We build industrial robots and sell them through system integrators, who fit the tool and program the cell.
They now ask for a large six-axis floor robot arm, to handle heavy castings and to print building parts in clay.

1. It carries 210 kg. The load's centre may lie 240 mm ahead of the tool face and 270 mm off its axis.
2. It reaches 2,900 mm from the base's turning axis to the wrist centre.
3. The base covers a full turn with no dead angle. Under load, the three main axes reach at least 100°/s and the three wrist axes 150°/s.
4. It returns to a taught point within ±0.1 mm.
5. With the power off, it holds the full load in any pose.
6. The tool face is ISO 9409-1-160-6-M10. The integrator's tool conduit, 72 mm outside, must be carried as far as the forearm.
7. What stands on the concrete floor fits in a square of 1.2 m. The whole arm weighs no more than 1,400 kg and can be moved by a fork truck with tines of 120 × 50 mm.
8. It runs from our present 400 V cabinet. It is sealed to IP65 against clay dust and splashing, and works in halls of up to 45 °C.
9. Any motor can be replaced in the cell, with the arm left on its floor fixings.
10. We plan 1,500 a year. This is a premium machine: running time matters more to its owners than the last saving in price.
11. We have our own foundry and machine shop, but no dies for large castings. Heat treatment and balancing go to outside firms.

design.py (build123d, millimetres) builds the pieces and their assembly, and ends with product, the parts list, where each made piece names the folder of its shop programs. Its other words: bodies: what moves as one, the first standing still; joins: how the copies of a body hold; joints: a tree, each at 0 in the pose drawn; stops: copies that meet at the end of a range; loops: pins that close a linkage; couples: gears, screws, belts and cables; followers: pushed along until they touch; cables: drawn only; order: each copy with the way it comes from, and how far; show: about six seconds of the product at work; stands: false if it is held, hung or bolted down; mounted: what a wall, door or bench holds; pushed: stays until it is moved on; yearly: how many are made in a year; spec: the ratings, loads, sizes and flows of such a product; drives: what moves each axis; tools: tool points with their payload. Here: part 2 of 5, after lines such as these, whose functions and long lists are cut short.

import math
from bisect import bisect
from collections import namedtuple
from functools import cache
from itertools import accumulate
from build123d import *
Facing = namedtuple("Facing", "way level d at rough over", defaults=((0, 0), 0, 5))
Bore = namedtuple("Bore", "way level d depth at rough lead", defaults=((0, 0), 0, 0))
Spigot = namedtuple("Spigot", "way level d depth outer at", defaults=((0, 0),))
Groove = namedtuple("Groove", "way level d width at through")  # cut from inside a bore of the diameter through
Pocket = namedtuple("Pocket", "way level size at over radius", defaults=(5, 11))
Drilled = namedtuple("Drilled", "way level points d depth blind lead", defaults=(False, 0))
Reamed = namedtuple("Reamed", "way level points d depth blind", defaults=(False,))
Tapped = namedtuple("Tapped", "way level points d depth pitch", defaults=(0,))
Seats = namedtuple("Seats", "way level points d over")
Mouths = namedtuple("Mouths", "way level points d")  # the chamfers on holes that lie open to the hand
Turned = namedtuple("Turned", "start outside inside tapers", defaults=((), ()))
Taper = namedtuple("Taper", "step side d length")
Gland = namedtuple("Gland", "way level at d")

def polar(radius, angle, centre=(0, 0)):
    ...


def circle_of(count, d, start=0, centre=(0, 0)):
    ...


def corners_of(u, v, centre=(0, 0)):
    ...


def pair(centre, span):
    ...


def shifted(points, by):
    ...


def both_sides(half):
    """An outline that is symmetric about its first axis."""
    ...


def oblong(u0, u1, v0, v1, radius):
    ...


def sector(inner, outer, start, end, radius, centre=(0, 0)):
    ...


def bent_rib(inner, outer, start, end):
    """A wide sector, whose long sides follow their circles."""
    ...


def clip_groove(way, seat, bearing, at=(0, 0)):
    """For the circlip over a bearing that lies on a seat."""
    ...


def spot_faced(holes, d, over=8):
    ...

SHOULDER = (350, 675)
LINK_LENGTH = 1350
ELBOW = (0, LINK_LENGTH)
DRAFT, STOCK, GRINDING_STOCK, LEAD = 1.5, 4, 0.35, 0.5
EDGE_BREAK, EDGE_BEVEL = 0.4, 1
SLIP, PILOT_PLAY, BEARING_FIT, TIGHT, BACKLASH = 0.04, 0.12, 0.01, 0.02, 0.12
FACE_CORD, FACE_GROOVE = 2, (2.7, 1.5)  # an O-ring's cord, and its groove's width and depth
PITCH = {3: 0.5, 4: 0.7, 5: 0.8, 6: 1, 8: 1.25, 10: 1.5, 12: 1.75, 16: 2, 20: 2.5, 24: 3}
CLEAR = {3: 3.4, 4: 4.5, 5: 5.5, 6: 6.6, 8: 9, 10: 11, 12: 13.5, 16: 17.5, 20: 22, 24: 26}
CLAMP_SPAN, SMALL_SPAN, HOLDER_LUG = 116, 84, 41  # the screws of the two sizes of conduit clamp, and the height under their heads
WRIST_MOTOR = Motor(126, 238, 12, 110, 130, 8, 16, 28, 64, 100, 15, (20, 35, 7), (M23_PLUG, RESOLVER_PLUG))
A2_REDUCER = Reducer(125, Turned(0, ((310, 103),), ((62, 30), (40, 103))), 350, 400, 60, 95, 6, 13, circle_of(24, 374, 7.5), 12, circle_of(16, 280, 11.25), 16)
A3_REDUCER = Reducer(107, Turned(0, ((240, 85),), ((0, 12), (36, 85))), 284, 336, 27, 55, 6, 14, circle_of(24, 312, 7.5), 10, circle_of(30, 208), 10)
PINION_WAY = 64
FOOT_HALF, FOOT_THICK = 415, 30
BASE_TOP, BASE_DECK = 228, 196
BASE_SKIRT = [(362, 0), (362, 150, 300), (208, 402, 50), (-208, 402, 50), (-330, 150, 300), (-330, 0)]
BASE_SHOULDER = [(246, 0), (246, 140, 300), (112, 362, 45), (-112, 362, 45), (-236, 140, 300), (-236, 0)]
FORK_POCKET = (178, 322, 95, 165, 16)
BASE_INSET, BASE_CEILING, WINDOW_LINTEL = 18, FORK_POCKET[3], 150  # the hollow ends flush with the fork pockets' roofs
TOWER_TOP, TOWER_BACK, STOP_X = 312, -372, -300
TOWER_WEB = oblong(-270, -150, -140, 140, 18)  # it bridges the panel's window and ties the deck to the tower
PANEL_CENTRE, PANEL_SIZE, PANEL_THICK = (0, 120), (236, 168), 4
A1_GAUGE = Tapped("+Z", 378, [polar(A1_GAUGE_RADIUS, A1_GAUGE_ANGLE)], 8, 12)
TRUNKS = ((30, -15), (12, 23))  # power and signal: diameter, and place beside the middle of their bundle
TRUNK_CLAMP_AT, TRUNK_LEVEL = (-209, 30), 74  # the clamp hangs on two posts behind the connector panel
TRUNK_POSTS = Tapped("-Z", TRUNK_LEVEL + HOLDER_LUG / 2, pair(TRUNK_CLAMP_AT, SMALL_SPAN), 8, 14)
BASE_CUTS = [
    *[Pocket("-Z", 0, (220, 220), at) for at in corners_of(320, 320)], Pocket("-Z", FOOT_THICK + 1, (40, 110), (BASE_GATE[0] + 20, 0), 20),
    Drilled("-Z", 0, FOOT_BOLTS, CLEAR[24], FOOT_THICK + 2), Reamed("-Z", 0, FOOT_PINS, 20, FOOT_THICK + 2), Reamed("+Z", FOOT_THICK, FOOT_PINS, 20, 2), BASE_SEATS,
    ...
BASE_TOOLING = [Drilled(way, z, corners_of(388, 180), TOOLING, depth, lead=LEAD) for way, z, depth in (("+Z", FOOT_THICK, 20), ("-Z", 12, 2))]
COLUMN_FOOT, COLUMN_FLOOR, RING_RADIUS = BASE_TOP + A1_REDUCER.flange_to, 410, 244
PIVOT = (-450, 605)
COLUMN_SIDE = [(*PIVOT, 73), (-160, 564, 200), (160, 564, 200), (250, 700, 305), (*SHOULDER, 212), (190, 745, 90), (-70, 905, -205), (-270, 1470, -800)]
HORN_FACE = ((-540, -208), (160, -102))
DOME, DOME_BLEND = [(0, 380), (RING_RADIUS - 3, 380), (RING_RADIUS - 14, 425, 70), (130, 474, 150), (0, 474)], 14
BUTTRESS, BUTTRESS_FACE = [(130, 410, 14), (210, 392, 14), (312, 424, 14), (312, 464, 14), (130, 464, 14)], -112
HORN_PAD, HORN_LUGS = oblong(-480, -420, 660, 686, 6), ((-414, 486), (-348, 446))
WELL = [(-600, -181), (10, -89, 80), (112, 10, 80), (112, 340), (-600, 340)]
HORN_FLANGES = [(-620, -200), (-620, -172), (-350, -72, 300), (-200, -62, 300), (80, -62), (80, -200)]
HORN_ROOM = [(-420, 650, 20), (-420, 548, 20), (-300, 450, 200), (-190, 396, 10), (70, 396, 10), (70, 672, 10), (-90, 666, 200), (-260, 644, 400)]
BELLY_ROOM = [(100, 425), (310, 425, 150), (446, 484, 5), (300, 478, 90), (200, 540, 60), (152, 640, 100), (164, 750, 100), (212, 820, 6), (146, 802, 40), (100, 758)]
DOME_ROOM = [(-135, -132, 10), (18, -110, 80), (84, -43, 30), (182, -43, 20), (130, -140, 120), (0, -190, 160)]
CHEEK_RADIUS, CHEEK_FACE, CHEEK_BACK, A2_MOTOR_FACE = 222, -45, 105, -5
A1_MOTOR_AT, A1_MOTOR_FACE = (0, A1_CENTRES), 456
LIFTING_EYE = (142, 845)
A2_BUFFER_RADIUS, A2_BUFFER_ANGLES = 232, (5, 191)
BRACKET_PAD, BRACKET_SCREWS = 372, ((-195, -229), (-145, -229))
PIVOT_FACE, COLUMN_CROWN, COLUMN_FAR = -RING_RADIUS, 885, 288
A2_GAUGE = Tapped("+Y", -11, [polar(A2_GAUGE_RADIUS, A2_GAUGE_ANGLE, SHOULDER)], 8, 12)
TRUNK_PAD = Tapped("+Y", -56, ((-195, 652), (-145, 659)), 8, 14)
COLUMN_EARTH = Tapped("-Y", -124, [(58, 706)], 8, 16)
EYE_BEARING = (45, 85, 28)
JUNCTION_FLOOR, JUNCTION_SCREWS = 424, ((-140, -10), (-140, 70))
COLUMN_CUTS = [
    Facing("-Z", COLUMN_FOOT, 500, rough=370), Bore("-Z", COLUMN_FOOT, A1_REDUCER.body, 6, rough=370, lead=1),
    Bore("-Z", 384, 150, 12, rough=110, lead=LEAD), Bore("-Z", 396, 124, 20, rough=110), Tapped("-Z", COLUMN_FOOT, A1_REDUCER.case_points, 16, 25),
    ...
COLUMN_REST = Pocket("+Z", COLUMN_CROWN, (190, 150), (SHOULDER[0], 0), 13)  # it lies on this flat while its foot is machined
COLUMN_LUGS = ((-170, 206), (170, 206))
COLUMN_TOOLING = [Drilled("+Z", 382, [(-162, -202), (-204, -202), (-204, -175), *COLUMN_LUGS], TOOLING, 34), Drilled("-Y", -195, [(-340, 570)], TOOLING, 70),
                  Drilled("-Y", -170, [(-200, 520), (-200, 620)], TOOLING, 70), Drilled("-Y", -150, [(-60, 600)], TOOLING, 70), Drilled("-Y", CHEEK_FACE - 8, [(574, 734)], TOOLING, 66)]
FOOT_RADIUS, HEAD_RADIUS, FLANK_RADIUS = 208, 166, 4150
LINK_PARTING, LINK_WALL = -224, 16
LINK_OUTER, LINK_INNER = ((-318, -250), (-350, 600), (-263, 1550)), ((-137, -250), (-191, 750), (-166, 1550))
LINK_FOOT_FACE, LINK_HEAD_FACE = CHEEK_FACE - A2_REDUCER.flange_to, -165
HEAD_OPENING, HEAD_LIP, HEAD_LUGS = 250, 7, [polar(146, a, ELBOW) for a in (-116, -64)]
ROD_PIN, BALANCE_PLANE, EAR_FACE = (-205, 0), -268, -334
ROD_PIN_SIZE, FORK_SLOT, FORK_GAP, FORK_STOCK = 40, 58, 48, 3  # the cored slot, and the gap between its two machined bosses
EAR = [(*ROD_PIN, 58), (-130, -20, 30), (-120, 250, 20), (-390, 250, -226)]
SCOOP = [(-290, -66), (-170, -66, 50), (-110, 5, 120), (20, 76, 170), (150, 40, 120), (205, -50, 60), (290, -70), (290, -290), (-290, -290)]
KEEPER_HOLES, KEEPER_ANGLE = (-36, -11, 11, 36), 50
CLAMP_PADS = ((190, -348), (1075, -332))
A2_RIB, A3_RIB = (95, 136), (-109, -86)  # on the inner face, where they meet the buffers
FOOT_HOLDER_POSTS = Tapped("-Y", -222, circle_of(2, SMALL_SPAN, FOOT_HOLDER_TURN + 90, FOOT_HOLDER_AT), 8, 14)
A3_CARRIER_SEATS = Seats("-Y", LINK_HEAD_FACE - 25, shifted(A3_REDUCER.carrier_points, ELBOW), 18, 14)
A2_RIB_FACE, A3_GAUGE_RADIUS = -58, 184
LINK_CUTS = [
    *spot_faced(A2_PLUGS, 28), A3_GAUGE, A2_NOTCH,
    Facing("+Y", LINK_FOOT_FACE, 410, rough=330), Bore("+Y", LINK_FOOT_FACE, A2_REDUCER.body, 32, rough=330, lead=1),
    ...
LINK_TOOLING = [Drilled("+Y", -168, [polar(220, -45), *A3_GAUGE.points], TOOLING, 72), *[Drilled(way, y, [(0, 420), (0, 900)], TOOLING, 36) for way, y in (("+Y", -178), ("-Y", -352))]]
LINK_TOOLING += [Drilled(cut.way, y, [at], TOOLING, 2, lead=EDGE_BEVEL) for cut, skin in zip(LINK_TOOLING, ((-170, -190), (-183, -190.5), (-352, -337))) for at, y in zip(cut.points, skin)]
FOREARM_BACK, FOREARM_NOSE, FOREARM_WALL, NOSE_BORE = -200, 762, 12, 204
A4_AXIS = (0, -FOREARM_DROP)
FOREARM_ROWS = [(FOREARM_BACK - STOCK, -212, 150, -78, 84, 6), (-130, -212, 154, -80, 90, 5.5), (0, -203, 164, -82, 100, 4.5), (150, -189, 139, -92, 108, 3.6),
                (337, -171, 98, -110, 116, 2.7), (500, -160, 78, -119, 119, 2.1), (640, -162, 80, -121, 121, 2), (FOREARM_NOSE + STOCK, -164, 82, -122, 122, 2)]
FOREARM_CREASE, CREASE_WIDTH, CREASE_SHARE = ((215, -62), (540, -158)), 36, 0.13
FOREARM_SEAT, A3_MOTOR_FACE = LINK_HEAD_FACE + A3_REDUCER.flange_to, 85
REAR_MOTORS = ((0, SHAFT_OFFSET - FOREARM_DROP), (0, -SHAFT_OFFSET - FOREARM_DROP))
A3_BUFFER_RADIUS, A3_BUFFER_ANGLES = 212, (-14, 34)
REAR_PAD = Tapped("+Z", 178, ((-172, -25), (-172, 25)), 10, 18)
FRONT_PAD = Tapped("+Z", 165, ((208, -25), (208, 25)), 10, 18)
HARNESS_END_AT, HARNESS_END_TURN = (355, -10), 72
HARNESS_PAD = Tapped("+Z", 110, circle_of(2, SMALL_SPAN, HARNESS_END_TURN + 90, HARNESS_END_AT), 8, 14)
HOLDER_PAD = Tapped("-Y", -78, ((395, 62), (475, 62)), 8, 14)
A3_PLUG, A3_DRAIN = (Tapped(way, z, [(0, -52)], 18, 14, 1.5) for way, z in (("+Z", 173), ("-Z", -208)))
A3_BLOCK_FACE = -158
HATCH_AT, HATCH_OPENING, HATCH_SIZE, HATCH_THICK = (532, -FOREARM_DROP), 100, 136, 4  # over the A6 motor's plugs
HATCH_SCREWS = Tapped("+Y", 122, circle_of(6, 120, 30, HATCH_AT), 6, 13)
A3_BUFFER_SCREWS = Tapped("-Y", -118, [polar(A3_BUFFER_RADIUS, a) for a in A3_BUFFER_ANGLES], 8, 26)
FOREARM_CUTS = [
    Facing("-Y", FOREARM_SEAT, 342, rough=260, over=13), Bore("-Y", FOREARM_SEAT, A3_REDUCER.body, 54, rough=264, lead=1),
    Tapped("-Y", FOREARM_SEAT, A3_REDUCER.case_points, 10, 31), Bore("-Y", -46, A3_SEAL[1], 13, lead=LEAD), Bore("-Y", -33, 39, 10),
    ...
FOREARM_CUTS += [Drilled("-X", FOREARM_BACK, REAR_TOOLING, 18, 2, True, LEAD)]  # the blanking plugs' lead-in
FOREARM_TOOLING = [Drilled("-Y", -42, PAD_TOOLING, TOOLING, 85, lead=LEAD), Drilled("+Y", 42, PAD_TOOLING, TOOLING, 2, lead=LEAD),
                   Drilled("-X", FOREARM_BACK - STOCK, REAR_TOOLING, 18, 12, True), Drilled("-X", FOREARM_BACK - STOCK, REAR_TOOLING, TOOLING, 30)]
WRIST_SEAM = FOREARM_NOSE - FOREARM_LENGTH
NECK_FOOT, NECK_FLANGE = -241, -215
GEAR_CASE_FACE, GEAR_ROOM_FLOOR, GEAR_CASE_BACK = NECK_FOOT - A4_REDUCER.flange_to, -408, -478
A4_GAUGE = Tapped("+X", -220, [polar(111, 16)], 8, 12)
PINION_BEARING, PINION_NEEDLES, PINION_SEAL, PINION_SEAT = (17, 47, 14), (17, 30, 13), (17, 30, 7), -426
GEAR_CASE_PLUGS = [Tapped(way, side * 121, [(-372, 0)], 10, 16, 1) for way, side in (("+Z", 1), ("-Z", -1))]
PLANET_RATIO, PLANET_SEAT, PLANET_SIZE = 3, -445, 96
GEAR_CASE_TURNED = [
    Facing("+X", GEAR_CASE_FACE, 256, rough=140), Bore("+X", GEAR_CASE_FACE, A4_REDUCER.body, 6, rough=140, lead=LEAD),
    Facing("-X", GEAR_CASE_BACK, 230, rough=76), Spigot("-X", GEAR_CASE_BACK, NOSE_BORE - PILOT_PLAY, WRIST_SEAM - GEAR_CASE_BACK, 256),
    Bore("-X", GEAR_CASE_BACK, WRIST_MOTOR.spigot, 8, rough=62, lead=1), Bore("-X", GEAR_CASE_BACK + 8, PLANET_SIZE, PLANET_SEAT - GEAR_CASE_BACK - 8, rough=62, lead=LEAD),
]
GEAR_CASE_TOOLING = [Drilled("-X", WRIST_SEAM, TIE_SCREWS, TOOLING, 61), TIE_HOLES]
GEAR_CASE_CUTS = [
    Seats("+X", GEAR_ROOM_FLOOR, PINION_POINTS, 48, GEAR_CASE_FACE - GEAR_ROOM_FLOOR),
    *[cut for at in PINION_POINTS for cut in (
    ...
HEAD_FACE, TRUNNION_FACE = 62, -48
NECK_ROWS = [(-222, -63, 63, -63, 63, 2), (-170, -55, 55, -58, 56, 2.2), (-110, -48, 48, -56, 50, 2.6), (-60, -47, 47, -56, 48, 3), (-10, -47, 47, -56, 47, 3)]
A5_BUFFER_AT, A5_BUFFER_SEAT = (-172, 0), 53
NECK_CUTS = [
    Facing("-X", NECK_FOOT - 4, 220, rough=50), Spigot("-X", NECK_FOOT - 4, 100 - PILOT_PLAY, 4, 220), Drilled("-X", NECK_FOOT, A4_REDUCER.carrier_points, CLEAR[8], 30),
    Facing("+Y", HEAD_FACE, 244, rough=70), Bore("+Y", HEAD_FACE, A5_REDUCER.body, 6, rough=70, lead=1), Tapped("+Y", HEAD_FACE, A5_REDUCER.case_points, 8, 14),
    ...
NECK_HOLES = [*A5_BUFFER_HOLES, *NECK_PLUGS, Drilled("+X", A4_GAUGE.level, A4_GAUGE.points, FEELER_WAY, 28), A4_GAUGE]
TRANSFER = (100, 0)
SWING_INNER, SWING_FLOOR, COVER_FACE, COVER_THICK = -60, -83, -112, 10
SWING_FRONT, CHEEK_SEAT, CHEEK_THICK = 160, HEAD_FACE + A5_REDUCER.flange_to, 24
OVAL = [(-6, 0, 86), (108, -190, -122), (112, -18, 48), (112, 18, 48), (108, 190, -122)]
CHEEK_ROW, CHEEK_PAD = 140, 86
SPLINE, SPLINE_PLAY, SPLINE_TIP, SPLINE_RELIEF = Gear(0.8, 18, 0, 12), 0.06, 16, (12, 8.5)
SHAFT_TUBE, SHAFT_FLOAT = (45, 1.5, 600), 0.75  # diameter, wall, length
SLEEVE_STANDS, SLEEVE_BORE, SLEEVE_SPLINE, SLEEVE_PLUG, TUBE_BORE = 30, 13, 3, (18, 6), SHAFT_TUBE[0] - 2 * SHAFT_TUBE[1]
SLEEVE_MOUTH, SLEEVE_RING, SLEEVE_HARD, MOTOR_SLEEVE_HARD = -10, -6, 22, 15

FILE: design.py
SLEEVE, MOTOR_SLEEVE = (Turned(SLEEVE_MOUTH, outside, ((shaft + 0.4, SLEEVE_RING - FACE_GROOVE[0] / 2), (shaft + 1.6 * FACE_CORD, SLEEVE_RING + FACE_GROOVE[0] / 2), (shaft + 0.4, 0),
                                                      (SLEEVE_BORE, outside[-1][1] - SLEEVE_PLUG[1] - 1), (SLEEVE_PLUG[0], outside[-1][1])))
                        for shaft, outside in ((PINION_SEAL[0], ((30 - SLIP, 55),)), (WRIST_MOTOR.seal[0], ((SHAFT_TUBE[0], SLEEVE_STANDS), (TUBE_BORE - SLIP, 47)))))
SLEEVE_GAP = WRIST_MOTOR.shoulder + SHAFT_FLOAT
SHAFT_NECK = Turned(-20, ((TUBE_BORE - SLIP, 4), (34, 224)), ((30, 224),))

# ---------------------------------------------------------------- counterbalance, measured from its pivot
ROD_REACH = (SHOULDER[0] + ROD_PIN[0] - PIVOT[0], SHOULDER[1] + ROD_PIN[1] - PIVOT[1])
ROD_LENGTH, ROD_SLOPE = math.hypot(*ROD_REACH), math.degrees(math.atan2(ROD_REACH[1], ROD_REACH[0]))
# Each eye holds a sealed spherical roller bearing between a shoulder and a circlip; a nipple feeds the groove in its outer ring.
EYE_THICK, REAR_TANG, ROD_TANG, EYE_THREAD, EYE_RADIUS = 40, 62, 84, 32, 58
EYE_SHOULDER = (EYE_THICK - EYE_BEARING[2]) / 2
REAR_EYE = [(0, 0, EYE_RADIUS), (REAR_TANG, -30, 0), (REAR_TANG, 30, 0)]
ROD_EYE = [(0, 0, EYE_RADIUS), (-ROD_TANG - 2, 22, 0), (-ROD_TANG - 2, -22, 0)]
EYE_BORE = Bore("+Z", EYE_THICK, EYE_BEARING[1] - TIGHT, EYE_THICK - EYE_SHOULDER, rough=70, lead=LEAD)
EYE_CUTS = [EYE_BORE, Bore("+Z", EYE_SHOULDER, 78, EYE_SHOULDER + 1, rough=70), clip_groove("+Z", EYE_SHOULDER, EYE_BEARING)]
REAR_GREASE, ROD_GREASE = ([Drilled(way, side * EYE_RADIUS, [(0, EYE_THICK / 2)], 3, 17), Tapped(way, side * EYE_RADIUS, [(0, EYE_THICK / 2)], 6, 7)] for way, side in (("+Y", 1), ("-Y", -1)))
ROD_EYE_CUTS = [*EYE_CUTS, Pocket("-X", -ROD_TANG, (70, 64), (0, EYE_THICK / 2), 3), Tapped("-X", -ROD_TANG, [(0, EYE_THICK / 2)], 24, EYE_THREAD, 2)]
# Bottom and barrel leave a 60 degree groove with a root gap of 3, which is welded right through onto the spigot and tested by ultrasound: 37 MPa at 300 bar.
# The eye's tang is bevelled on both faces for its weld.
WELD_ROOT, ROOT_GAP, TANG_BEVEL, TANG_ANGLE = 70, 3, 8, 45
CYLINDER_BOTTOM = Turned(REAR_TANG, ((74, WELD_ROOT), (63, WELD_ROOT + ROOT_GAP), (60 - SLIP, 83)), (), (Taper(0, 1, 64, 3),))
BARREL = Turned(WELD_ROOT + ROOT_GAP, ((74, 318), (69, 322), (72, 356), (68 - SLIP, 375)), ((60, 375),), (Taper(0, -1, 63, 3.2), Taper(3, 1, 65, 3)))
BARREL_VENT = Tapped("-Y", -37, [(0, 88)], 6, 8)  # lets the room behind the piston breathe
# The head seals on the barrel's nose, so it is turned until the accumulators stand upright and then locked by the ring.
# Along the rod follow a guide bush, two U-rings (ISO 5597) and a wiper (ISO 6195).
# The bush closes to 36.02 in its H7 seat. The rod is ground under size, and is 36 f7 with its chrome: 0.06 of play.
ROD_LAND, ROD_PLATED, CHROME = 36.3, 35.96, 0.02
CYLINDER_HEAD = Turned(336, ((92, 440), (62, 456)), ((72, 355), (73, 360), (68, 363), (73.4, 369.2), (68, 378), (42, 412), (40, 424), (ROD_LAND, 428),
                                                    (44, 434.3), (ROD_LAND, 438), (44, 444.3), (ROD_LAND, 448), (44, 453), (ROD_LAND, 456)))
LOCK_RING = Turned(CYLINDER_HEAD.start - 10, ((84, CYLINDER_HEAD.start),), ((72, CYLINDER_HEAD.start),))
LOCK_RING_CUTS = [Drilled(way, side * 42, [(0, CYLINDER_HEAD.start - 5)], 5, 2.5, True) for way, side in (("+X", 1), ("-X", -1))]
ROD_SHOULDER = ROD_LENGTH - ROD_TANG
PISTON = Turned(95, ((59.9, 114), (50, 122), (59.9, 130)), ((24, 126), (25, 130)))  # its bronze lands guide it in the honed barrel
PISTON_ROD = Turned(97, ((24, 126), (21, 130), (ROD_PLATED - 2 * CHROME, ROD_SHOULDER), (21, ROD_SHOULDER + 4), (24, ROD_SHOULDER + 29)), (), (Taper(2, 1, 33, 4),))
PORT_X, PORT_FLAT, MANIFOLD_SIDE, MANIFOLD_HIGH, ACCUMULATOR_PORT, GAUGE_PORT = 405, 40, 45, 88, 67, 32
MANIFOLD_SEATS = Seats("+Z", 70, corners_of(14, 15), 11, MANIFOLD_HIGH - 70)
HEAD_CUTS = [cut for way, level in (("+Y", PORT_FLAT), ("-Y", -PORT_FLAT)) for cut in (
    Pocket(way, level, (80, 48), (0, PORT_X), 7), Drilled(way, level, [(0, PORT_X)], 10, 21), Tapped(way, level, corners_of(15, 14, (0, PORT_X)), 6, 12))]
MANIFOLD_CUTS = [Seats("-Z", 1.5, [(0, 0)], 18, 1.5), Drilled("-Z", 0, [(0, 0)], 10, ACCUMULATOR_PORT + 6), MANIFOLD_SEATS, Drilled("+Z", 70, MANIFOLD_SEATS.points, CLEAR[6], 71),
                 Tapped("-X", -MANIFOLD_SIDE / 2, [(0, ACCUMULATOR_PORT)], 16, 12, 1.5), Drilled("-X", -MANIFOLD_SIDE / 2, [(0, ACCUMULATOR_PORT)], 8, 22),
                 Drilled("-Y", -MANIFOLD_SIDE / 2, [(0, GAUGE_PORT)], 5, MANIFOLD_SIDE - 10),
                 *[Tapped(way, side * MANIFOLD_SIDE / 2, [(0, GAUGE_PORT)], 12, 11, 1.5) for way, side in (("-Y", -1), ("+Y", 1))]]
EYE_COLLAR, EYE_SPACER = 55, 10
PIVOT_SHOULDER = -BALANCE_PLANE - EYE_BEARING[2] / 2
PIVOT_END = PIVOT_SHOULDER + EYE_BEARING[2] + EYE_SPACER + 0.3
PIVOT_PIN = Turned(170, ((EYE_BEARING[0] + 3 * TIGHT, -PIVOT_FACE), (EYE_COLLAR, PIVOT_SHOULDER), (EYE_BEARING[0], PIVOT_END)))
ROD_PIN_SHAPE = Turned(220, ((ROD_PIN_SIZE - TIGHT, -EAR_FACE),), (), (Taper(0, -1, 37, 3),))
# Two of these are pressed into the rod eye's bearing, and go into the fork with it.
EYE_BUSH = Turned((EYE_BEARING[2] - FORK_GAP + 1) / 2, ((EYE_COLLAR, 0), (EYE_BEARING[0] + TIGHT, 13)), ((ROD_PIN_SIZE + SLIP, 13),), (Taper(0, -1, 51, 2),))
KEEPER_THICK, PIN_SCREWS = 6, [(u, 0) for u in KEEPER_HOLES[1:3]]
PIVOT_PIN_CUTS, ROD_PIN_CUTS = [Tapped("+Z", PIVOT_END, PIN_SCREWS, 8, 14)], [Tapped("+Z", -EAR_FACE, PIN_SCREWS, 8, 14)]
ROD_KEEPER, PIVOT_KEEPER = [(-30, 0, 23), (30, 0, 23)], 98  # the round keeper is wider than the eye's bore

# ---------------------------------------------------------------- harness fittings and the resolver box
TOOL_CONDUIT, ROBOT_CONDUIT = 72, 50
BRACKET_THICK = 10
JUNCTION_AFT, JUNCTION_FORE, JUNCTION_NEAR, JUNCTION_FAR, JUNCTION_TOP, JUNCTION_FOOT = -320, -152, -50, 110, JUNCTION_FLOOR + 140, JUNCTION_FLOOR + 10
GLAND_HIGH, GLAND_WALL = 24, 6
TRUNK_GLANDS = [Gland("+Z", JUNCTION_TOP, (-292, y), d) for (d, _), y in zip(TRUNKS, (TRUNKS[0][1], 40))]
LEAD_GLANDS = [Gland("+Y", JUNCTION_FAR, (x, z), d) for x in (-182, -280) for z, d in ((465, 14), (520, 8))]
TOOL_GLAND, HARNESS_GLAND = Gland("-X", JUNCTION_AFT, (4, 514), TOOL_CONDUIT), Gland("-X", JUNCTION_AFT, (74, 460), ROBOT_CONDUIT)
TRUNK_HOLDER_AT, TRUNK_HOLDER_TURN = (-250, 668), 135
TRUNK_BRACKET_CUTS = [Tapped("+Z", BRACKET_THICK, circle_of(2, CLAMP_SPAN, TRUNK_HOLDER_TURN, TRUNK_HOLDER_AT), 8, BRACKET_THICK + 1)]
TOOL_HOLDER_AT, ROBOT_HOLDER_AT, ROBOT_HOLDER_TURN = (-310, -400), (-318, -264), -35  # it leads the harness past the lower accumulator
COLUMN_BRACKET = [(-143, -230, 16), (-240, -174, -40), (-330, -222, 16), (-346, -300, 16), (-316, -460, 16), (-300, -460, 16), (-220, -310, -50)]
FOREARM_HOLDER_AT = (435, 108)
FOREARM_BRACKET = [(392, 60, 14), (420, 48, 12), (450, 48, 12), (478, 60, 14), (445, 168, 12), (425, 168, 12)]
TOWER_COVER, TOWER_COVER_THICK = oblong(TOWER_BACK, -248, -142, 142, 12), 4
MOTOR_SOCKET_AT, DATA_SOCKET_AT, EARTH_AT, BOX_AT = (TRUNK_CLAMP_AT[1] + TRUNKS[0][1], TRUNK_LEVEL), (0, 144), (-80, TRUNK_LEVEL), (0, 144)
SOCKET_HOLES, HOOD_DEEP, HOOD_GLAND = corners_of(65, 16), 76, 36  # bulkhead housing size 24 B
SOCKET_SCREWS = shifted(SOCKET_HOLES, MOTOR_SOCKET_AT)
BOX_SIZE, BOX_DEEP, BOARD_LEVEL, BOARD_SIZE, BOARD_THICK = (184, 82), 36, 26, (150, 66), 1.6
BOARD_CORNER, BOARD_CABLE_HOLE, BOARD_INLET = 4, 14, (-58, 25)
BOARD_CHANNELS = [(21 * (k - 2.5), -26) for k in range(6)]
BOX_SCREWS = Tapped("-Z", 0, corners_of(85, 30), 4, 10)
BOARD_SCREWS = Tapped("-Z", BOARD_LEVEL, corners_of(68, 27), 3, 6)
BOX_GLAND = Tapped("+Z", BOX_DEEP + 4, [(50, 0)], 20, 9, 1.5)
BOX_CUTS = [Pocket("-Z", 0, (210, 110), (0, 0), 3), Seats("-Z", BOARD_LEVEL, BOARD_SCREWS.points, 13, 3), BOX_SCREWS, BOARD_SCREWS, *spot_faced(BOX_GLAND, 34, 4)]
RAIL_THICK, RAIL_BEND = 6, 10
ROLLER_AT, ROLLER_BACK = (-20, 226), 146
ROLLER = Turned(1, ((160, 9), (150, 45), (160, 53)), ((20.2, 47), (30, 53)))
ROLLER_AXLE = Turned(0, ((20, 47.3), (26, 51.3)), ((CLEAR[8], 51.3),))
RAIL_FOLD = (-175, -95)
RAIL_FOOT = [(-196, -42, 6), (RAIL_FOLD[1], -42, 6), (RAIL_FOLD[1], ROLLER_BACK - RAIL_BEND), (RAIL_FOLD[0], ROLLER_BACK - RAIL_BEND), (RAIL_FOLD[0], 100, 10), (-196, 42, 10)]
ROLLER_SCREW = (ROLLER_AT[0], ROLLER_AT[1] - REAR_PAD.level)
RAIL_LEG = [(RAIL_FOLD[0], RAIL_BEND + RAIL_THICK), (RAIL_FOLD[1], RAIL_BEND + RAIL_THICK), (RAIL_FOLD[1], 20, 3), (ROLLER_AT[0] + 18, 20, 8),
            (ROLLER_AT[0] + 18, ROLLER_SCREW[1] + 28, 8), (RAIL_FOLD[1], ROLLER_SCREW[1] + 28, 20), (RAIL_FOLD[1] - 35, 34, 20), (RAIL_FOLD[0], 34, 6)]
RAIL_CUTS = [Tapped("+Y", ROLLER_BACK + RAIL_THICK, [ROLLER_SCREW], 8, RAIL_THICK + 1)]
PANEL_CUTS = [Tapped("+Z", PANEL_THICK, [EARTH_AT], 8, 5), Tapped("+Z", PANEL_THICK, [DATA_SOCKET_AT], 20, 5, 1.5)]
COLUMN_BRACKET_CUTS = [Tapped("+Z", BRACKET_THICK, [*pair(TOOL_HOLDER_AT, CLAMP_SPAN), *circle_of(2, SMALL_SPAN, ROBOT_HOLDER_TURN + 90, ROBOT_HOLDER_AT)], 8, BRACKET_THICK + 1)]
FOREARM_BRACKET_CUTS = [Tapped("+Z", BRACKET_THICK, pair(FOREARM_HOLDER_AT, CLAMP_SPAN), 8, BRACKET_THICK + 1)]


# ================================================================ sketches and features
SKETCH_PLANE = {"X": Plane.YZ, "Y": Plane.XZ, "Z": Plane.XY}


def point(axis, level, at=(0, 0)):
    xyz = list(at[:2])
    xyz.insert("XYZ".index(axis), level)
    return Vector(*xyz)


def spot(way, level, at=(0, 0)):
    """The plane at a level, whose normal points that way."""
    return Plane(point(way[1], level, at), x_dir=(0, 1, 0) if way[1] == "X" else (1, 0, 0), z_dir=point(way[1], int(way[0] + "1")))


def around(circles):
    """A sketch that runs anticlockwise round circles (u, v, radius) on their common tangents; a negative radius is a hollow."""
    runs = []
    for (u0, v0, r0), (u1, v1, r1) in zip(circles, [*circles[1:], circles[0]]):
        out = math.degrees(math.atan2(v1 - v0, u1 - u0) - math.acos((r0 - r1) / math.hypot(u1 - u0, v1 - v0)))
        runs.append((polar(r0, out, (u0, v0)), polar(r1, out, (u1, v1)), polar(1, out + 90)))
    with BuildSketch() as sketch:
        with BuildLine():
            for (start, end, way), (onward, _, _) in zip(runs, [*runs[1:], runs[0]]):
                Line(start, end)
                if math.dist(end, onward) > 1e-6:
                    TangentArc(end, onward, tangent=way)
        make_face()
    return sketch.sketch


def outline(corners):
    """A sketch through corners (u, v), or (u, v, radius) where they are rounded."""
    if sum(a[0] * b[1] - a[1] * b[0] for a, b in zip(corners, [*corners[1:], corners[0]])) < 0:
        corners = corners[::-1]
    circles = []
    for before, (u, v, *radius), after in zip([corners[-1], *corners], corners, [*corners[1:], corners[0]]):
        into = math.atan2(v - before[1], u - before[0])
        turn = math.remainder(math.atan2(after[1] - v, after[0] - u) - into, math.tau)
        r = math.copysign(sum(radius), turn)
        if abs(turn) > 1e-9:
            circles.append((*polar(r / math.cos(turn / 2), math.degrees(into + turn / 2) + 90, (u, v)), r))
    return around(circles)


def laid(axis, level, sketch):
    return Pos(point(axis, level)) * (SKETCH_PLANE[axis] * (outline(sketch) if isinstance(sketch, (list, tuple)) else sketch))


def pad(axis, start, end, sketch, taper=DRAFT, edge=0):
    """A sketch extruded along an axis, drafted from its start and rounded at its end."""
    way = point(axis, math.copysign(1, end - start))
    with BuildPart() as part:
        extrude(laid(axis, start, sketch), abs(end - start), dir=way)
        if taper:
            draft(part.faces().filter_by(lambda f: abs(f.normal_at().dot(way)) < 0.5), Plane(point(axis, start), z_dir=way), taper)
        if edge:
            fillet(part.faces().sort_by(Axis((0, 0, 0), way))[-1].edges(), edge)
    return part.part


def parted(axis, low, parting, high, sketch, edge=0):
    """A pad that is drafted both ways from a parting."""
    return pad(axis, parting, low, sketch, edge=edge) + pad(axis, parting, high, sketch, edge=edge)


def spun(axis, profile, at=(0, 0)):
    """A profile of corners (radius, level) revolved about an axis."""
    with BuildPart() as part:
        revolve(Plane.XZ * outline(profile), Axis.Z)
    return spot("+" + axis, 0, at) * part.part


def boss(axis, start, end, d, at=(0, 0), taper=DRAFT, edge=0):
    top = d / 2 - abs(end - start) * math.tan(math.radians(taper))
    return spun(axis, [(0, start), (d / 2, start), (top, end, edge), (0, end)], at)


def cutter(cut):
    """The room that one machined feature leaves, about its own origin."""
    if isinstance(cut, Pocket):
        (w, h), r = cut.size, cut.radius
        with BuildSketch() as sketch:
            SlotOverall(max(w, h), 2 * r, rotation=90 * (h > w)) if 2 * r == min(w, h) else RectangleRounded(w, h, r)
        return pad("Z", 0, cut.over, sketch.sketch, 0)
    r = cut.d / 2
    if isinstance(cut, (Facing, Seats)):
        wall = [(r, cut.over), (r, 0)]
    elif isinstance(cut, Mouths):
        wall = [(r + LEAD, 0), (r - LEAD, -2 * LEAD)]
    elif isinstance(cut, Groove):
        wall = [(r, 0), (r, -cut.width)]
    elif isinstance(cut, Spigot):
        return spun("Z", [(r - 1, 0), (r, -1), (r, -cut.depth), (cut.outer / 2, -cut.depth), (cut.outer / 2, 0)])
    elif isinstance(cut, Tapped):
        pitch = cut.pitch or PITCH[cut.d]
        wall = [(r, 0), (r, -cut.depth), (r - pitch / 2, -cut.depth), (r - pitch / 2, -cut.depth - 2 * pitch)]
    elif lead := LEAD if isinstance(cut, Reamed) else getattr(cut, "lead", 0):
        wall = [(r + lead, 0), (r, -lead), (r, -cut.depth)]
    else:
        wall = [(r, 0), (r, -cut.depth)]
    return spun("Z", [(0, wall[0][1]), *wall, (0, wall[-1][1] - 0.6 * r * getattr(cut, "blind", False))])


def machine(cuts):
    """Takes the faces and seats, then each kind of hole, off the piece that is being built."""
    for cut in cuts:
        if hasattr(cut, "at"):
            add(spot(cut.way, cut.level, cut.at) * cutter(cut), mode=Mode.SUBTRACT)
    for kind in (Seats, Drilled, Reamed, Tapped, Mouths):
        if holes := [spot(cut.way, cut.level, at) * hole for cut in cuts if isinstance(cut, kind) for hole in [cutter(cut)] for at in cut.points]:
            add(holes, mode=Mode.SUBTRACT)


def eased(share):
    share = min(max(share, 0), 1)
    return share * share * (3 - 2 * share)


def creased(p):
    """A point of the forearm's skin, set back where it lies under the crease; the step dies away inside the hub of A3."""
    (x0, z0), (x1, z1) = FOREARM_CREASE
    under = z0 + (z1 - z0) * (p.X - x0) / (x1 - x0) - p.Z
    return Vector(p.X, p.Y - min(p.Y, 0) * CREASE_SHARE * eased(1 + under / CREASE_WIDTH) * eased(p.X / x0), p.Z)


def cross_section(x, bottom, top, far, near, fullness, skin=Vector, steps=12):
    """A rounded section across X, drafted both ways from the plane y = 0; fullness 2 is an ellipse, 6 nearly square."""
    middle, half, edges = (bottom + top) / 2, (top - bottom) / 2, []
    turns = [k * math.pi / 400 for k in range(401)]
    rise = [math.sin(t) ** (2 / fullness) if 0 < k < 400 else 0 for k, t in enumerate(turns)]
    for side in (near, far):
        lean = math.tan(math.radians(DRAFT)) * abs(side)
        fine = [skin(Vector(x, -side * r, middle + (half - lean * r) * math.copysign(abs(math.cos(t)) ** (2 / fullness), math.cos(t)))) for t, r in zip(turns, rise)]
        run = [0, *accumulate((b - a).length for a, b in zip(fine, fine[1:]))]
        marks = [(bisect(run, s := run[-1] * k / steps) - 1, s) for k in range(1, steps)]
        points = [fine[0], *(fine[i] + (fine[i + 1] - fine[i]) * ((s - run[i]) / (run[i + 1] - run[i])) for i, s in marks), fine[-1]]
        ways = [Vector(0, -way * side, -lean).normalized() * (run[-1] / steps) for way in (1, -1)]
        edges.append(Edge.make_spline(points, ways, parameters=list(range(steps + 1)), scale=False))
    return Wire(edges)


def lofted(rows, wall=0, count=16, **detail):
    """A smooth body along X, through evenly spaced sections on curves that pass through the rows; with a wall, the room inside it."""
    rows = [(x, bottom + wall, top - wall, far + wall, near - wall, n) for x, bottom, top, far, near, n in rows]
    rates = [[(v - u) / (b[0] - a[0]) for u, v in zip(a, b)] for a, b in zip(rows, rows[1:])]
    slopes = [rates[0], *([2 * p * q / (p + q) if p * q > 0 else 0 for p, q in zip(a, b)] for a, b in zip(rates, rates[1:])), rates[-1]]
    sections = []
    for i in range(count):
        x = rows[0][0] + i * (rows[-1][0] - rows[0][0]) / (count - 1)
        k = min(bisect([r[0] for r in rows], x), len(rows) - 1) - 1
        h = rows[k + 1][0] - rows[k][0]
        t = (x - rows[k][0]) / h
        sections.append(cross_section(*[(1 + 2 * t) * (1 - t) ** 2 * a + t * (1 - t) ** 2 * h * p + t * t * (3 - 2 * t) * b + t * t * (t - 1) * h * q
                                        for a, b, p, q in zip(rows[k], rows[k + 1], slopes[k], slopes[k + 1])], **detail))
    return Solid.make_loft(sections)


def stepped(start, steps, side, chamfer=LEAD):
    """The corners (radius, z) along the outside (side 1) or the inside (-1) of a turned piece, with its edges chamfered."""
    corners, radii = [], [-side * math.inf, *(d / 2 for d, _ in steps), -side * math.inf]
    for k, (d, end) in enumerate(steps):
        r = d / 2
        first, last = (chamfer * (r > 6 and side * (r - other) > 1.5 * chamfer) for other in (radii[k], radii[k + 2]))
        corners += [(r - side * first, start), (r, start + first)][not first:] + [(r, end - last), (r - side * last, end)][not last:]
        start = end
    return corners


def turned(shape):
    inside = shape.inside or ((0, shape.outside[-1][1]),)
    return spun("Z", stepped(shape.start, shape.outside, 1) + stepped(shape.start, inside, -1)[::-1])


def step_of(shape, step, inside=False):
    """The diameter, start and end of one step of a turned piece."""
    steps = shape.inside if inside else shape.outside
    return steps[step][0], steps[step - 1][1] if step else shape.start, steps[step][1]


def cut_tapers(shape):
    for taper in shape.tapers:
        d, *ends = step_of(shape, taper.step)
        z, rise = ends[taper.side > 0], (d - taper.d) / 2
        add(spun("Z", [(taper.d / 2, z), (d / 2 + 0.1 * rise, z), (d / 2 + 0.1 * rise, z - 1.1 * taper.side * taper.length)]), mode=Mode.SUBTRACT)


def tube(outer, inner, start, end):
    return spun("Z", [(inner / 2, start), (outer / 2, start), (outer / 2, end), (inner / 2, end)])


def tooth_flank(module, teeth, addendum=1):
    """(radius, degrees from the middle of the gap) at the root and at five points up a 20 degree involute flank."""
    pitch = module * teeth / 2
    base, root = pitch * math.cos(math.radians(20)), pitch - 1.25 * module

    def half_gap(r):
        roll = math.acos(min(base / r, 1))
        return math.degrees((math.pi * module / 2 + BACKLASH) / (2 * pitch) + math.tan(roll) - roll - math.tan(math.radians(20)) + math.radians(20))

    heel = root + 0.3 * module
    radii = [heel + (pitch + addendum * module - heel) * k / 4 for k in range(5)]
    return [(root, half_gap(heel) - math.degrees(0.28 * module / root)), *[(r, half_gap(r)) for r in radii]]


def gap_edges(flank, turn=0):
    low, high = ([polar(r, turn + side * a) for r, a in flank] for side in (-1, 1))
    return [Edge.make_line(low[0], high[0]), *[edge for p in (low, high) for edge in (Edge.make_line(*p[:2]), Edge.make_three_point_arc(*p[1:4]), Edge.make_three_point_arc(*p[3:]))]]


def cut_teeth(gear):
    """Turns the rim of the blank that is being built into teeth."""
    flank, step = tooth_flank(gear.module, gear.teeth), 360 / gear.teeth
    (root, _), (tip, open_by) = flank[0], flank[-1]
    lands = [Edge.make_three_point_arc(*[polar(tip, k * step + side * (step / 2 - open_by)) for side in (-1, 0, 1)]) for k in range(gear.teeth)]
    rim = Face(Wire([edge for k, land in enumerate(lands) for edge in (land, *gap_edges(flank, (k + 0.5) * step))]), [Wire.make_circle(root - 0.2)])
    add(tube(2 * tip + 2, 2 * root - 0.2, gear.start, gear.end), mode=Mode.SUBTRACT)
    add(Solid.extrude(Pos(0, 0, gear.start) * rim, (0, 0, gear.end - gear.start)))


def spline_outline():
    """The corners of the broach for a sleeve."""
    flank = tooth_flank(SPLINE.module, SPLINE.teeth, 1.2)[1:]
    half = [(r, 180 / SPLINE.teeth - gap + math.degrees(SPLINE_PLAY / 2 / r)) for r, gap in flank]
    return [polar(r, 360 * k / SPLINE.teeth + side * a) for k in range(SPLINE.teeth) for side in (-1, 1) for r, a in half[::-side]]


def keyway_reach(key, d):
    return d / 2 + key.hub


def cut_keyway(key, d, start, end):
    add(pad("Z", start, end, oblong(0, keyway_reach(key, d), -key.width / 2, key.width / 2, 0), 0), mode=Mode.SUBTRACT)


def fitted_key(key, d, z):
    return spot("+X", d / 2 - key.sunk, (0, z)) * make_key(key)


def pierce(points, d, start, end):
    hole = tube(d, 0, start, end)
    add([Pos(at) * hole for at in points], mode=Mode.SUBTRACT, clean=False)


def hexagon(flats, start, end):
    return pad("Z", start, end, list(circle_of(6, flats / math.cos(math.pi / 6))), 0)


# ================================================================ castings: the outside with its machining stock, less the cores, then machined
@cache
def base_outside():
    with BuildPart() as part:
        loft([laid("Z", FOOT_THICK - 4, both_sides(BASE_SKIRT)), laid("Z", 186, both_sides(BASE_SHOULDER))], ruled=True)
        fillet(part.faces().sort_by(Axis.Z)[-1].edges(), 20)
        add(spun("Z", [(0, 170), (232, 170), (226, 190), (208, 200, 10), (206, BASE_TOP + 5 + STOCK), (0, BASE_TOP + 5 + STOCK)]))
        add(pad("Z", 12, FOOT_THICK, oblong(-FOOT_HALF, FOOT_HALF, -FOOT_HALF, FOOT_HALF, 130), edge=4))
        corner = pad("Z", 12, -STOCK, [(222, 222, 20), (FOOT_HALF, 222, 10), (FOOT_HALF, FOOT_HALF, 130), (222, FOOT_HALF, 10)])
        with PolarLocations(0, 4):
            add(corner)
        add(pad("Z", 20, TOWER_TOP + STOCK, oblong(TOWER_BACK - 8, -243, -150, 150, 18)))
        add(pad("Z", 120, BASE_DECK, TOWER_WEB, edge=6))
    return part.part


def fork_tunnels():
    y0, y1, z0, z1, radius = FORK_POCKET
    return [pad("X", -330, 330, oblong(a, b, z0, z1, radius), 0) for a, b in ((y0, y1), (-y1, -y0))]

@cache
def base_room():
    """The hollow under the deck, with the cable way, the panel's window and both fork pockets"""
    with BuildPart() as part:
        loft([laid("Z", z, offset(outline(both_sides(plan)), -BASE_INSET, mode=Mode.PRIVATE)) for z, plan in ((11, BASE_SKIRT), (BASE_CEILING, BASE_SHOULDER))], ruled=True)
        add(pad("Z", 180, 70, oblong(196, 400, -100, 100, 30)), mode=Mode.SUBTRACT)
        add(boss("Z", 160, BASE_DECK - 2, 380, edge=4))
        add(boss("Z", 180, BASE_TOP + 40, 108))
        add([pad("X", TOWER_BACK - 30, end, oblong(-96, 96, 48, top, 14), 0) for end, top in ((-260, 188), (-200, WINDOW_LINTEL))])
        add(fork_tunnels())
        add([boss("Z", 176, TRUNK_POSTS.level - 3, 32, at, 3) for at in TRUNK_POSTS.points], mode=Mode.SUBTRACT)
    return part.part


@cache
def base_recesses():
    """The front's recess, and the groove in the tower through which the stop lug swings."""
    return pad("Z", 230, 86, oblong(208, 420, -95, 95, 25), 5, 10), spun("Z", [(225, 238), (328, 238, 8), (328, 290, 8), (225, 290)])


def make_base():
    with BuildPart() as part:
        add(base_outside())
        add([base_room(), *base_recesses()], mode=Mode.SUBTRACT)
        machine(BASE_CUTS + BASE_TOOLING)
    return part.part


def blended_dome(face):
    """The dome, run into the horn's face with a radius."""
    with BuildPart() as blend:
        add([spun("Z", DOME), pad("Z", DOME[0][1], 520, oblong(-280, 280, -230, 250, 0), 0).split(face)])
        fillet([edge for edge in blend.edges() if edge.geom_type != GeomType.LINE and all(face.contains(edge @ t, 0.01) for t in (0, 0.5, 1))], DOME_BLEND)
        add(pad("Y", -60, -260, around([(x, z, r - 20) for x, z, r in COLUMN_SIDE]), 0), mode=Mode.INTERSECT)
    return spun("Z", DOME) + blend.part


@cache
def column_hull():
    """Horn, belly and dome, before the well is taken out."""
    (x0, y0), (x1, y1) = HORN_FACE
    face = Plane((x0, y0, 0), z_dir=(y0 - y1, x1 - x0, 0))
    with BuildPart() as part:
        add(pad("Y", 0, -230, around(COLUMN_SIDE)))
        split(bisect_by=face)
        fillet(part.faces().filter_by(GeomType.PLANE).sort_by(SortBy.AREA)[-2:].sort_by(Axis.Y)[0].edges(), 14)
        add(pad("Y", 0, 80, around(COLUMN_SIDE), edge=45))
        add(pad("Y", 0, -176, HORN_PAD))
        add([pad("Y", 0, -162, around([(*at, 18), (*polar(26, 56, at), 26)])) for at in HORN_LUGS])
        add(blended_dome(face))
    return part.part


@cache
def column_fittings():
    """Foot, motor boss, cheek and lugs: what stands in the well or on the hull."""
    with BuildPart() as part:
        add(spun("Z", [(0, COLUMN_FOOT - STOCK), (RING_RADIUS, COLUMN_FOOT - STOCK), (RING_RADIUS, COLUMN_FLOOR, 20), (0, COLUMN_FLOOR)]))
        add(spun("Z", [(0, 376), (70, 376), (122, 424, 10), (122, A1_MOTOR_FACE + STOCK, 3), (0, A1_MOTOR_FACE + STOCK)], A1_MOTOR_AT))
        add(pad("Y", COLUMN_FAR - 20, COLUMN_FAR, oblong(-18, 18, 430, 452, 5)))
        add(pad("Z", 400, 428, oblong(80, 124, 112, 190, 10)))
        add([pad("Z", 353, 380, around([(x, y, 16), (0.8 * x, 0.8 * y, 30)]), edge=3) for x, y in (*COLUMN_LUGS, *A1_GAUGE.points)])
        add([pad("Z", 400, JUNCTION_FLOOR + STOCK, around([(x + back, y, 13) for x, y in JUNCTION_SCREWS])) for back in (0, -68)])
        add(spun("Y", [(0, CHEEK_FACE - 8), (CHEEK_RADIUS - 2, CHEEK_FACE - 8, 6), (CHEEK_RADIUS, 0), (CHEEK_RADIUS - 2, 50, 20), (204, 66, 12), (200, CHEEK_BACK, 14), (0, CHEEK_BACK)], SHOULDER))
        add(parted("Y", CHEEK_FACE - 8, 0, 10, [(520, 590, 10), (616, 618, 14), (616, 700, 50), (520, 820, 10)], 6))
        add(parted("Y", -16, 0, 16, around([(*LIFTING_EYE, 38), (205, 775, 45), (235, 825, 45)]), 6))
        add(boss("Y", -8, -36, 28, A2_GAUGE.points[0], edge=4))
    return part.part


@cache
def column_well():
    with BuildPart() as flanges:
        add(pad("Z", 290, 970, HORN_FLANGES, 0))
        add(pad("Y", -50, -210, HORN_ROOM, 0), mode=Mode.SUBTRACT)
    with BuildPart() as part:
        add(pad("Z", 300, 960, WELL, 0))
        add(flanges.part, mode=Mode.SUBTRACT)
    return part.part


@cache
def column_outside(with_well=True):
    with BuildPart() as part:
        add(column_hull())
        add(boss("Y", -260, CHEEK_FACE - 8, 526, SHOULDER, edge=8), mode=Mode.SUBTRACT)
        add([pad("Y", -200, CHEEK_FACE - 8, plan) for plan in (oblong(20, 200, 745, 900, 20), oblong(262, 480, 370, 520, 20))], mode=Mode.SUBTRACT)
        add(pad("Y", -40, BUTTRESS_FACE, BUTTRESS, edge=10))
        if with_well:
            add(column_well(), mode=Mode.SUBTRACT)
            add(pad("Y", -128, TRUNK_PAD.level + STOCK, around([(*at, 14) for at in TRUNK_PAD.points])))
        add(column_fittings())
        if with_well:
            add(pad("Y", -25, 45, BELLY_ROOM, 0), mode=Mode.SUBTRACT)
        add([boss("Y", -180, -226, 124, PIVOT, edge=4), boss("Y", -220, PIVOT_FACE - STOCK, 88, PIVOT), boss("Y", -105, COLUMN_EARTH.level - STOCK, 32, COLUMN_EARTH.points[0], edge=3),
             pad("Y", -100, PIVOT_FACE, oblong(-218, -122, 351, BRACKET_PAD + 8, 9), edge=3)])
        for angle, side, outer in zip(A2_BUFFER_ANGLES, (-1, 1), (256, 276)):
            add(pad("Y", -30, -92, sector(210, outer, *sorted((angle + side * 6, angle + side * 15)), 6, SHOULDER), edge=3))
        add(boss("Y", CHEEK_BACK + 1, 0.5, 356, SHOULDER, 4, 10), mode=Mode.SUBTRACT)
    return part.part


@cache
def column_rooms():
    """The A1 gear room with the ways for harness and pinion, the way for the A2 pinion and the pivot's bore"""
    with BuildPart() as part:
        add(boss("Z", COLUMN_FOOT - 20, 384, 400, edge=4))
        add([pad("Z", 378, 426, DOME_ROOM, edge=8), pad("Z", 378, 402, oblong(-75, 75, 96, 182, 20), edge=6), boss("Z", 400, 548, 52, (90, -71), 3, 10)])
        add(boss("Z", 370, 470, 116, taper=0))
        add(boss("Z", 370, 470, PINION_WAY + 2, A1_MOTOR_AT, 1))
        add(boss("Z", COLUMN_FLOOR + 4, 470, 134, taper=0))
    return part.part, boss("Y", -80, 30, PINION_WAY, SHOULDER, 0), boss("Y", -280, -140, 30, PIVOT, 0)


def make_column():
    with BuildPart() as part:
        add(column_outside())
        add(column_rooms(), mode=Mode.SUBTRACT)
        machine([COLUMN_REST, *COLUMN_CUTS, *COLUMN_TOOLING])
    return part.part


def link_side(inset=0):
    """Two round heads and two hollow flanks that touch both."""
    to_foot, to_head = FLANK_RADIUS + FOOT_RADIUS, FLANK_RADIUS + HEAD_RADIUS
    z = (to_foot ** 2 - to_head ** 2 + LINK_LENGTH ** 2) / (2 * LINK_LENGTH)
    centre = Vector(math.sqrt(to_foot ** 2 - z ** 2), z)
    low = centre * ((FOOT_RADIUS - inset) / to_foot)
    high = Vector(ELBOW) + (centre - Vector(ELBOW)) * ((HEAD_RADIUS - inset) / to_head)
    with BuildSketch() as sketch:
        with BuildLine():
            for side in (1, -1):
                ThreePointArc((side * low.X, low.Y), (side * (centre.X - FLANK_RADIUS - inset), z), (side * high.X, high.Y))
            ThreePointArc(low, (0, inset - FOOT_RADIUS), (-low.X, low.Y))
            ThreePointArc(high, (0, LINK_LENGTH + HEAD_RADIUS - inset), (-high.X, high.Y))
        make_face()
    return sketch.sketch


def link_beam(inset=0):
    """The waisted beam, which thins toward the elbow."""
    with BuildSketch() as bow:
        with BuildLine():
            outer, inner = ThreePointArc(*shifted(LINK_OUTER, (inset, 0))), ThreePointArc(*shifted(LINK_INNER, (-inset, 0)))
            Line(outer @ 0, inner @ 0)
            Line(outer @ 1, inner @ 1)
        make_face()
    with BuildPart() as part:
        add(parted("Y", -380, LINK_PARTING, -100, link_side(inset)))
        add(pad("X", -250, 250, bow.sketch, 0), mode=Mode.INTERSECT)
        for side, radius in ((0, 38), (-1, 28)):
            fillet(part.faces().sort_by(SortBy.AREA)[-2:].sort_by(Axis.Y)[side].edges(), radius - inset)
    return part.part


@cache
def link_outside():
    with BuildPart() as part:
        add(link_beam())
        add(boss("Y", -200, LINK_FOOT_FACE + STOCK, 408))
        add(boss("Y", -200, LINK_HEAD_FACE + 4 + STOCK, 260, ELBOW))
        add(parted("Y", EAR_FACE - STOCK, LINK_PARTING, -200, around(EAR), 12))
        add([pad("Y", LINK_PARTING, end, bent_rib(inner, outer, A2_RIB[0] + inset, A2_RIB[1] - inset), edge=3) for end, inner, outer, inset in ((A2_RIB_FACE, 207, 250, 0), (-150, 186, 230, 0.5))])
        add(pad("Y", LINK_PARTING, -170, [(*polar(190, -58), 5), (*polar(252, -45), 16), (*polar(190, -32), 5)], edge=3))
        add(pad("Y", -196, -128, sector(190, 238, *A3_RIB, 6, ELBOW), edge=3))
        add(pad("Y", LINK_PARTING, LINK_PARTING + 34, shifted([(-42, 140, 5), (42, 140, 5), (0, 220, 20)], ELBOW), edge=3))
        add([pad("Y", y + 12, y - STOCK, oblong(-72, 72, z - 24, z + 24, 12)) for z, y in CLAMP_PADS])
        add(boss("Y", LINK_FOOT_FACE + 10, LINK_FOOT_FACE - 42, A2_REDUCER.body - 2 * STOCK, edge=6), mode=Mode.SUBTRACT)
    return part.part


@cache
def link_room():
    """The hollow of the beam, open at the scoop, the head and the rod's slot."""
    with BuildPart() as part:
        add(link_beam(LINK_WALL))
        add(boss("Y", -130, LINK_FOOT_FACE - 56, 424, edge=10), mode=Mode.SUBTRACT)
        add(boss("Y", -150, A3_CARRIER_SEATS.level - 2, 256, ELBOW, edge=4), mode=Mode.SUBTRACT)
        add(boss("Y", -350, -190, 116, ROD_PIN, 0), mode=Mode.SUBTRACT)
        add(link_prints())
        add(fork_bosses(), mode=Mode.SUBTRACT)
        add([boss("Y", -190, FOOT_HOLDER_POSTS.level - 3, 28, at, 5) for at in FOOT_HOLDER_POSTS.points], mode=Mode.SUBTRACT)
    return part.part


@cache
def link_prints():
    slot = [(-320, -100), (-140, -100), (-140, 45, 40), (-230, 104), (-320, 104)]
    with BuildSketch() as opening:
        with Locations(ELBOW):
            Circle(HEAD_OPENING / 2 + 1)
        with Locations(*HEAD_LUGS):
            Circle(28.5, mode=Mode.SUBTRACT)
        fillet([corner for corner in opening.vertices() if corner.Y < LINK_LENGTH - 50], 25)
    return parted("Y", -380, LINK_PARTING, -212, SCOOP), pad("Y", -250, -360, opening.sketch), pad("Y", BALANCE_PLANE + FORK_SLOT / 2, BALANCE_PLANE - FORK_SLOT / 2, slot)


def fork_bosses():
    """Their flanks lead the rod eye in."""
    root, top = FORK_SLOT / 2 + 1, FORK_GAP / 2 - FORK_STOCK
    return [spun("Y", [(r, BALANCE_PLANE + side * y) for r, y in ((0, root), (33, root), (24, top), (0, top))], ROD_PIN) for side in (-1, 1)]


@cache
def link_casting():
    """The lip of the head's opening is round, since the harness slides over it."""
    with BuildPart() as part:
        add(link_outside())
        add(link_room(), mode=Mode.SUBTRACT)
        fillet([edge for edge in part.edges().filter_by(GeomType.BSPLINE)
                if all(p.Y < -250 and math.dist((p.X, p.Z), ELBOW) < HEAD_OPENING / 2 + 2 for p in (edge @ 0, edge @ 0.5, edge @ 1))], HEAD_LIP)
    return part.part


def make_link_arm():
    with BuildPart() as part:
        add(link_casting())
        machine(LINK_CUTS + LINK_TOOLING)
    return part.part


def forearm_hull(wall=0):
    return lofted(FOREARM_ROWS, wall, 28, skin=creased, steps=28)


def ground_pad(block, holes):
    """A pad that is cast with only its grinding stock over the holes' face, and with a bevel round it."""
    top = spot(holes.way, holes.level).offset(GRINDING_STOCK)
    with BuildPart() as part:
        add(block)
        split(bisect_by=top, keep=Keep.BOTTOM)
        chamfer(part.faces().sort_by(Axis(top.origin, top.z_dir))[-1].edges(), EDGE_BEVEL + GRINDING_STOCK)
    return part.part


@cache
def forearm_outside():
    low, high = A3_BUFFER_ANGLES
    with BuildPart() as part:
        add(forearm_hull())
        add(spun("Y", [(0, FOREARM_SEAT - STOCK), (167, FOREARM_SEAT - STOCK), (170, 0), (168, 30, 30), (138, 62, 20), (134, A3_MOTOR_FACE + STOCK), (0, A3_MOTOR_FACE + STOCK)]))
        add(pad("Y", 0, A3_BUFFER_SCREWS.level - STOCK, [(*polar(150, low - 10), 8), (*polar(246, low - 7), 14), (*polar(272, 10), 80), (*polar(244, high + 7), 14), (*polar(150, high + 10), 8)], edge=3))
        add(boss("Y", FOREARM_SEAT - 16, -46, A3_REDUCER.body - 2 * STOCK, edge=6), mode=Mode.SUBTRACT)
        add(pad("Y", -100, A3_BLOCK_FACE, [(*polar(180, low + 7.5), 6), (*polar(246, low + 5.5), 10), (*polar(224, 12), 40), (*polar(246, high - 5.5), 10), (*polar(180, high - 7.5), 6)], edge=4))
        add(ground_pad(parted("Y", -42, 0, 42, oblong(FOREARM_BACK - 2, -148, 120, REAR_PAD.level + 2 * STOCK, 5), 3), REAR_PAD))
        add(ground_pad(parted("Y", -42, 0, 42, oblong(186, 230, 100, FRONT_PAD.level + 2 * STOCK, 5), 3), FRONT_PAD))
        add(ground_pad(parted("Y", -38, 0, 18, oblong(HARNESS_END_AT[0] - 54, HARNESS_END_AT[0] + 54, 60, HARNESS_PAD.level + 2 * STOCK, 5), 3), HARNESS_PAD))
        for plug, levels in ((A3_PLUG, (160, A3_PLUG.level + 2 * STOCK)), (A3_DRAIN, (A3_DRAIN.level - 2 * STOCK, -180))):
            add(ground_pad(parted("Y", -72, 0, 8, oblong(-21, 21, *levels, 5), 3), plug))
        add(boss("Y", 60, HATCH_SCREWS.level + STOCK, HATCH_SIZE + 6, HATCH_AT))
        add(pad("Y", -5, HOLDER_PAD.level - STOCK, oblong(380, 490, 36, 78, 8)))
    return part.part


@cache
def forearm_room():
    """The hollow for the shafts and the A6 motor, open at the nose, the hatch and the three motor seats"""
    with BuildPart() as part:
        add(forearm_hull(FOREARM_WALL))
        split(bisect_by=Plane.YZ.offset(FOREARM_BACK + 22))
        add(boss("Y", -130, -28, 332, edge=24), mode=Mode.SUBTRACT)
        add(boss("Y", 110, A3_MOTOR_FACE - 32, 256, edge=8), mode=Mode.SUBTRACT)
        add([pad("Y", -125, HOLDER_PAD.level + FOREARM_WALL, oblong(358, 512, 21, 100, 16), edge=4), *[boss("Y", -70, -52, 20, at, edge=3) for at in HOLDER_PAD.points]], mode=Mode.SUBTRACT)
        add(spun("X", [(130, 670), (97, 716), (97, 800), (130, 800)], A4_AXIS), mode=Mode.SUBTRACT)
        add(pad("Y", -110, -38, oblong(-16, 16, -204, -150, 5), edge=4), mode=Mode.SUBTRACT)
        add(forearm_prints())
    return part.part


@cache
def forearm_prints():
    nose = spun("X", [(0, 690), (98, 690), (98, FOREARM_NOSE + 70), (0, FOREARM_NOSE + 76)], A4_AXIS)
    rear = [spun("X", [(0, -170), (46, -170), (46, FOREARM_BACK - 60), (0, FOREARM_BACK - 64)], at) for at in REAR_MOTORS]
    return nose, *rear, boss("Y", 40, A3_MOTOR_FACE + 50, 150), boss("Y", 80, HATCH_SCREWS.level + 40, HATCH_OPENING + 2, HATCH_AT)


def make_forearm():
    with BuildPart() as part:
        add(forearm_outside())
        add(forearm_room(), mode=Mode.SUBTRACT)
        machine(FOREARM_CUTS + FOREARM_TOOLING)
    return part.part


@cache
def gear_case_outside():
    back, seam, front = GEAR_CASE_BACK - 3, WRIST_SEAM - 3, GEAR_CASE_FACE + 3
    return spun("X", [(44, back), (105, back), (107, seam, 3), (122.5, seam), (120, front), (78, front), (75, GEAR_ROOM_FLOOR - 2, 6), (36, GEAR_ROOM_FLOOR - 2, 4),
                      (34, seam), (34.5, PLANET_SEAT - 3, 2), (42.5, PLANET_SEAT - 3, 3)])


def make_gear_case():
    with BuildPart() as part:
        add(gear_case_outside())
        machine(GEAR_CASE_TURNED + GEAR_CASE_CUTS + GEAR_CASE_TOOLING + GEAR_CASE_PLUGS)
    return part.part


@cache
def neck_outside():
    with BuildPart() as part:
        add(lofted(NECK_ROWS, count=8))
        seat = [(A5_BUFFER_AT[0] + u, A5_BUFFER_SEAT + v, 5) for u, v in ((-13, 0), (13, 0), (30, 20), (-30, 20))]
        for y in (-40, 40):
            add([pad("Y", 0, y, [(u, side * v, r) for u, v, r in seat], -DRAFT) for side in (1, -1)], mode=Mode.SUBTRACT)
        add(spun("X", [(0, NECK_FOOT - 9), (101, NECK_FOOT - 5), (99, NECK_FOOT + 10, 20), (91, NECK_FLANGE, 3), (0, NECK_FLANGE)]))
        add([pad("X", NECK_FOOT + 2, A4_GAUGE.level, around([(y, z, 12), (0.82 * y, 0.82 * z, 5)]), 0) for y, z in A4_GAUGE.points])
        add(spun("Y", [(0, TRUNNION_FACE - 3), (54.5, TRUNNION_FACE - 3), (56, 0), (55, 40, 4), (117, 40, 6), (116, HEAD_FACE + 3), (0, HEAD_FACE + 3)]))
    return part.part


@cache
def neck_rooms():
    """The way for the nested shafts, and the room of the mitre gears"""
    with BuildPart() as head:
        add(boss("Y", HEAD_FACE + 40, -28, 84, taper=0, edge=6))
        add(spun("X", [(0, -60), (26, -60), (40, -44, 6), (40, 8, 6), (0, 8)]))
    return spun("X", [(0, NECK_FOOT - 70), (40, NECK_FOOT - 68), (40, -170), (35, -80, 12), (0, -80)]), head.part


def make_wrist_neck():
    with BuildPart() as part:
        add(neck_outside())
        add(neck_rooms(), mode=Mode.SUBTRACT)
        machine(NECK_CUTS + NECK_HOLES)
    return part.part


@cache
def swing_outside():
    with BuildPart() as part:
        add(pad("Y", COVER_FACE - 3, SWING_INNER + 1, around(OVAL), edge=6))
        add(spun("X", [(0, 121), (70, 121, 6), (104, 146, 4), (104, SWING_FRONT + 3), (0, SWING_FRONT + 3)]))
        add(pad("Y", -70, 35, both_sides([(TRANSFER[0] - 33, 0), (TRANSFER[0] - 33, 33, 32.5), (135, 33), (135, 0)]), 0, 0))
        add(pad("Y", 36, CHEEK_SEAT + 3, oblong(122, SWING_FRONT + 3, -CHEEK_PAD, CHEEK_PAD, 14), 0))
    return part.part
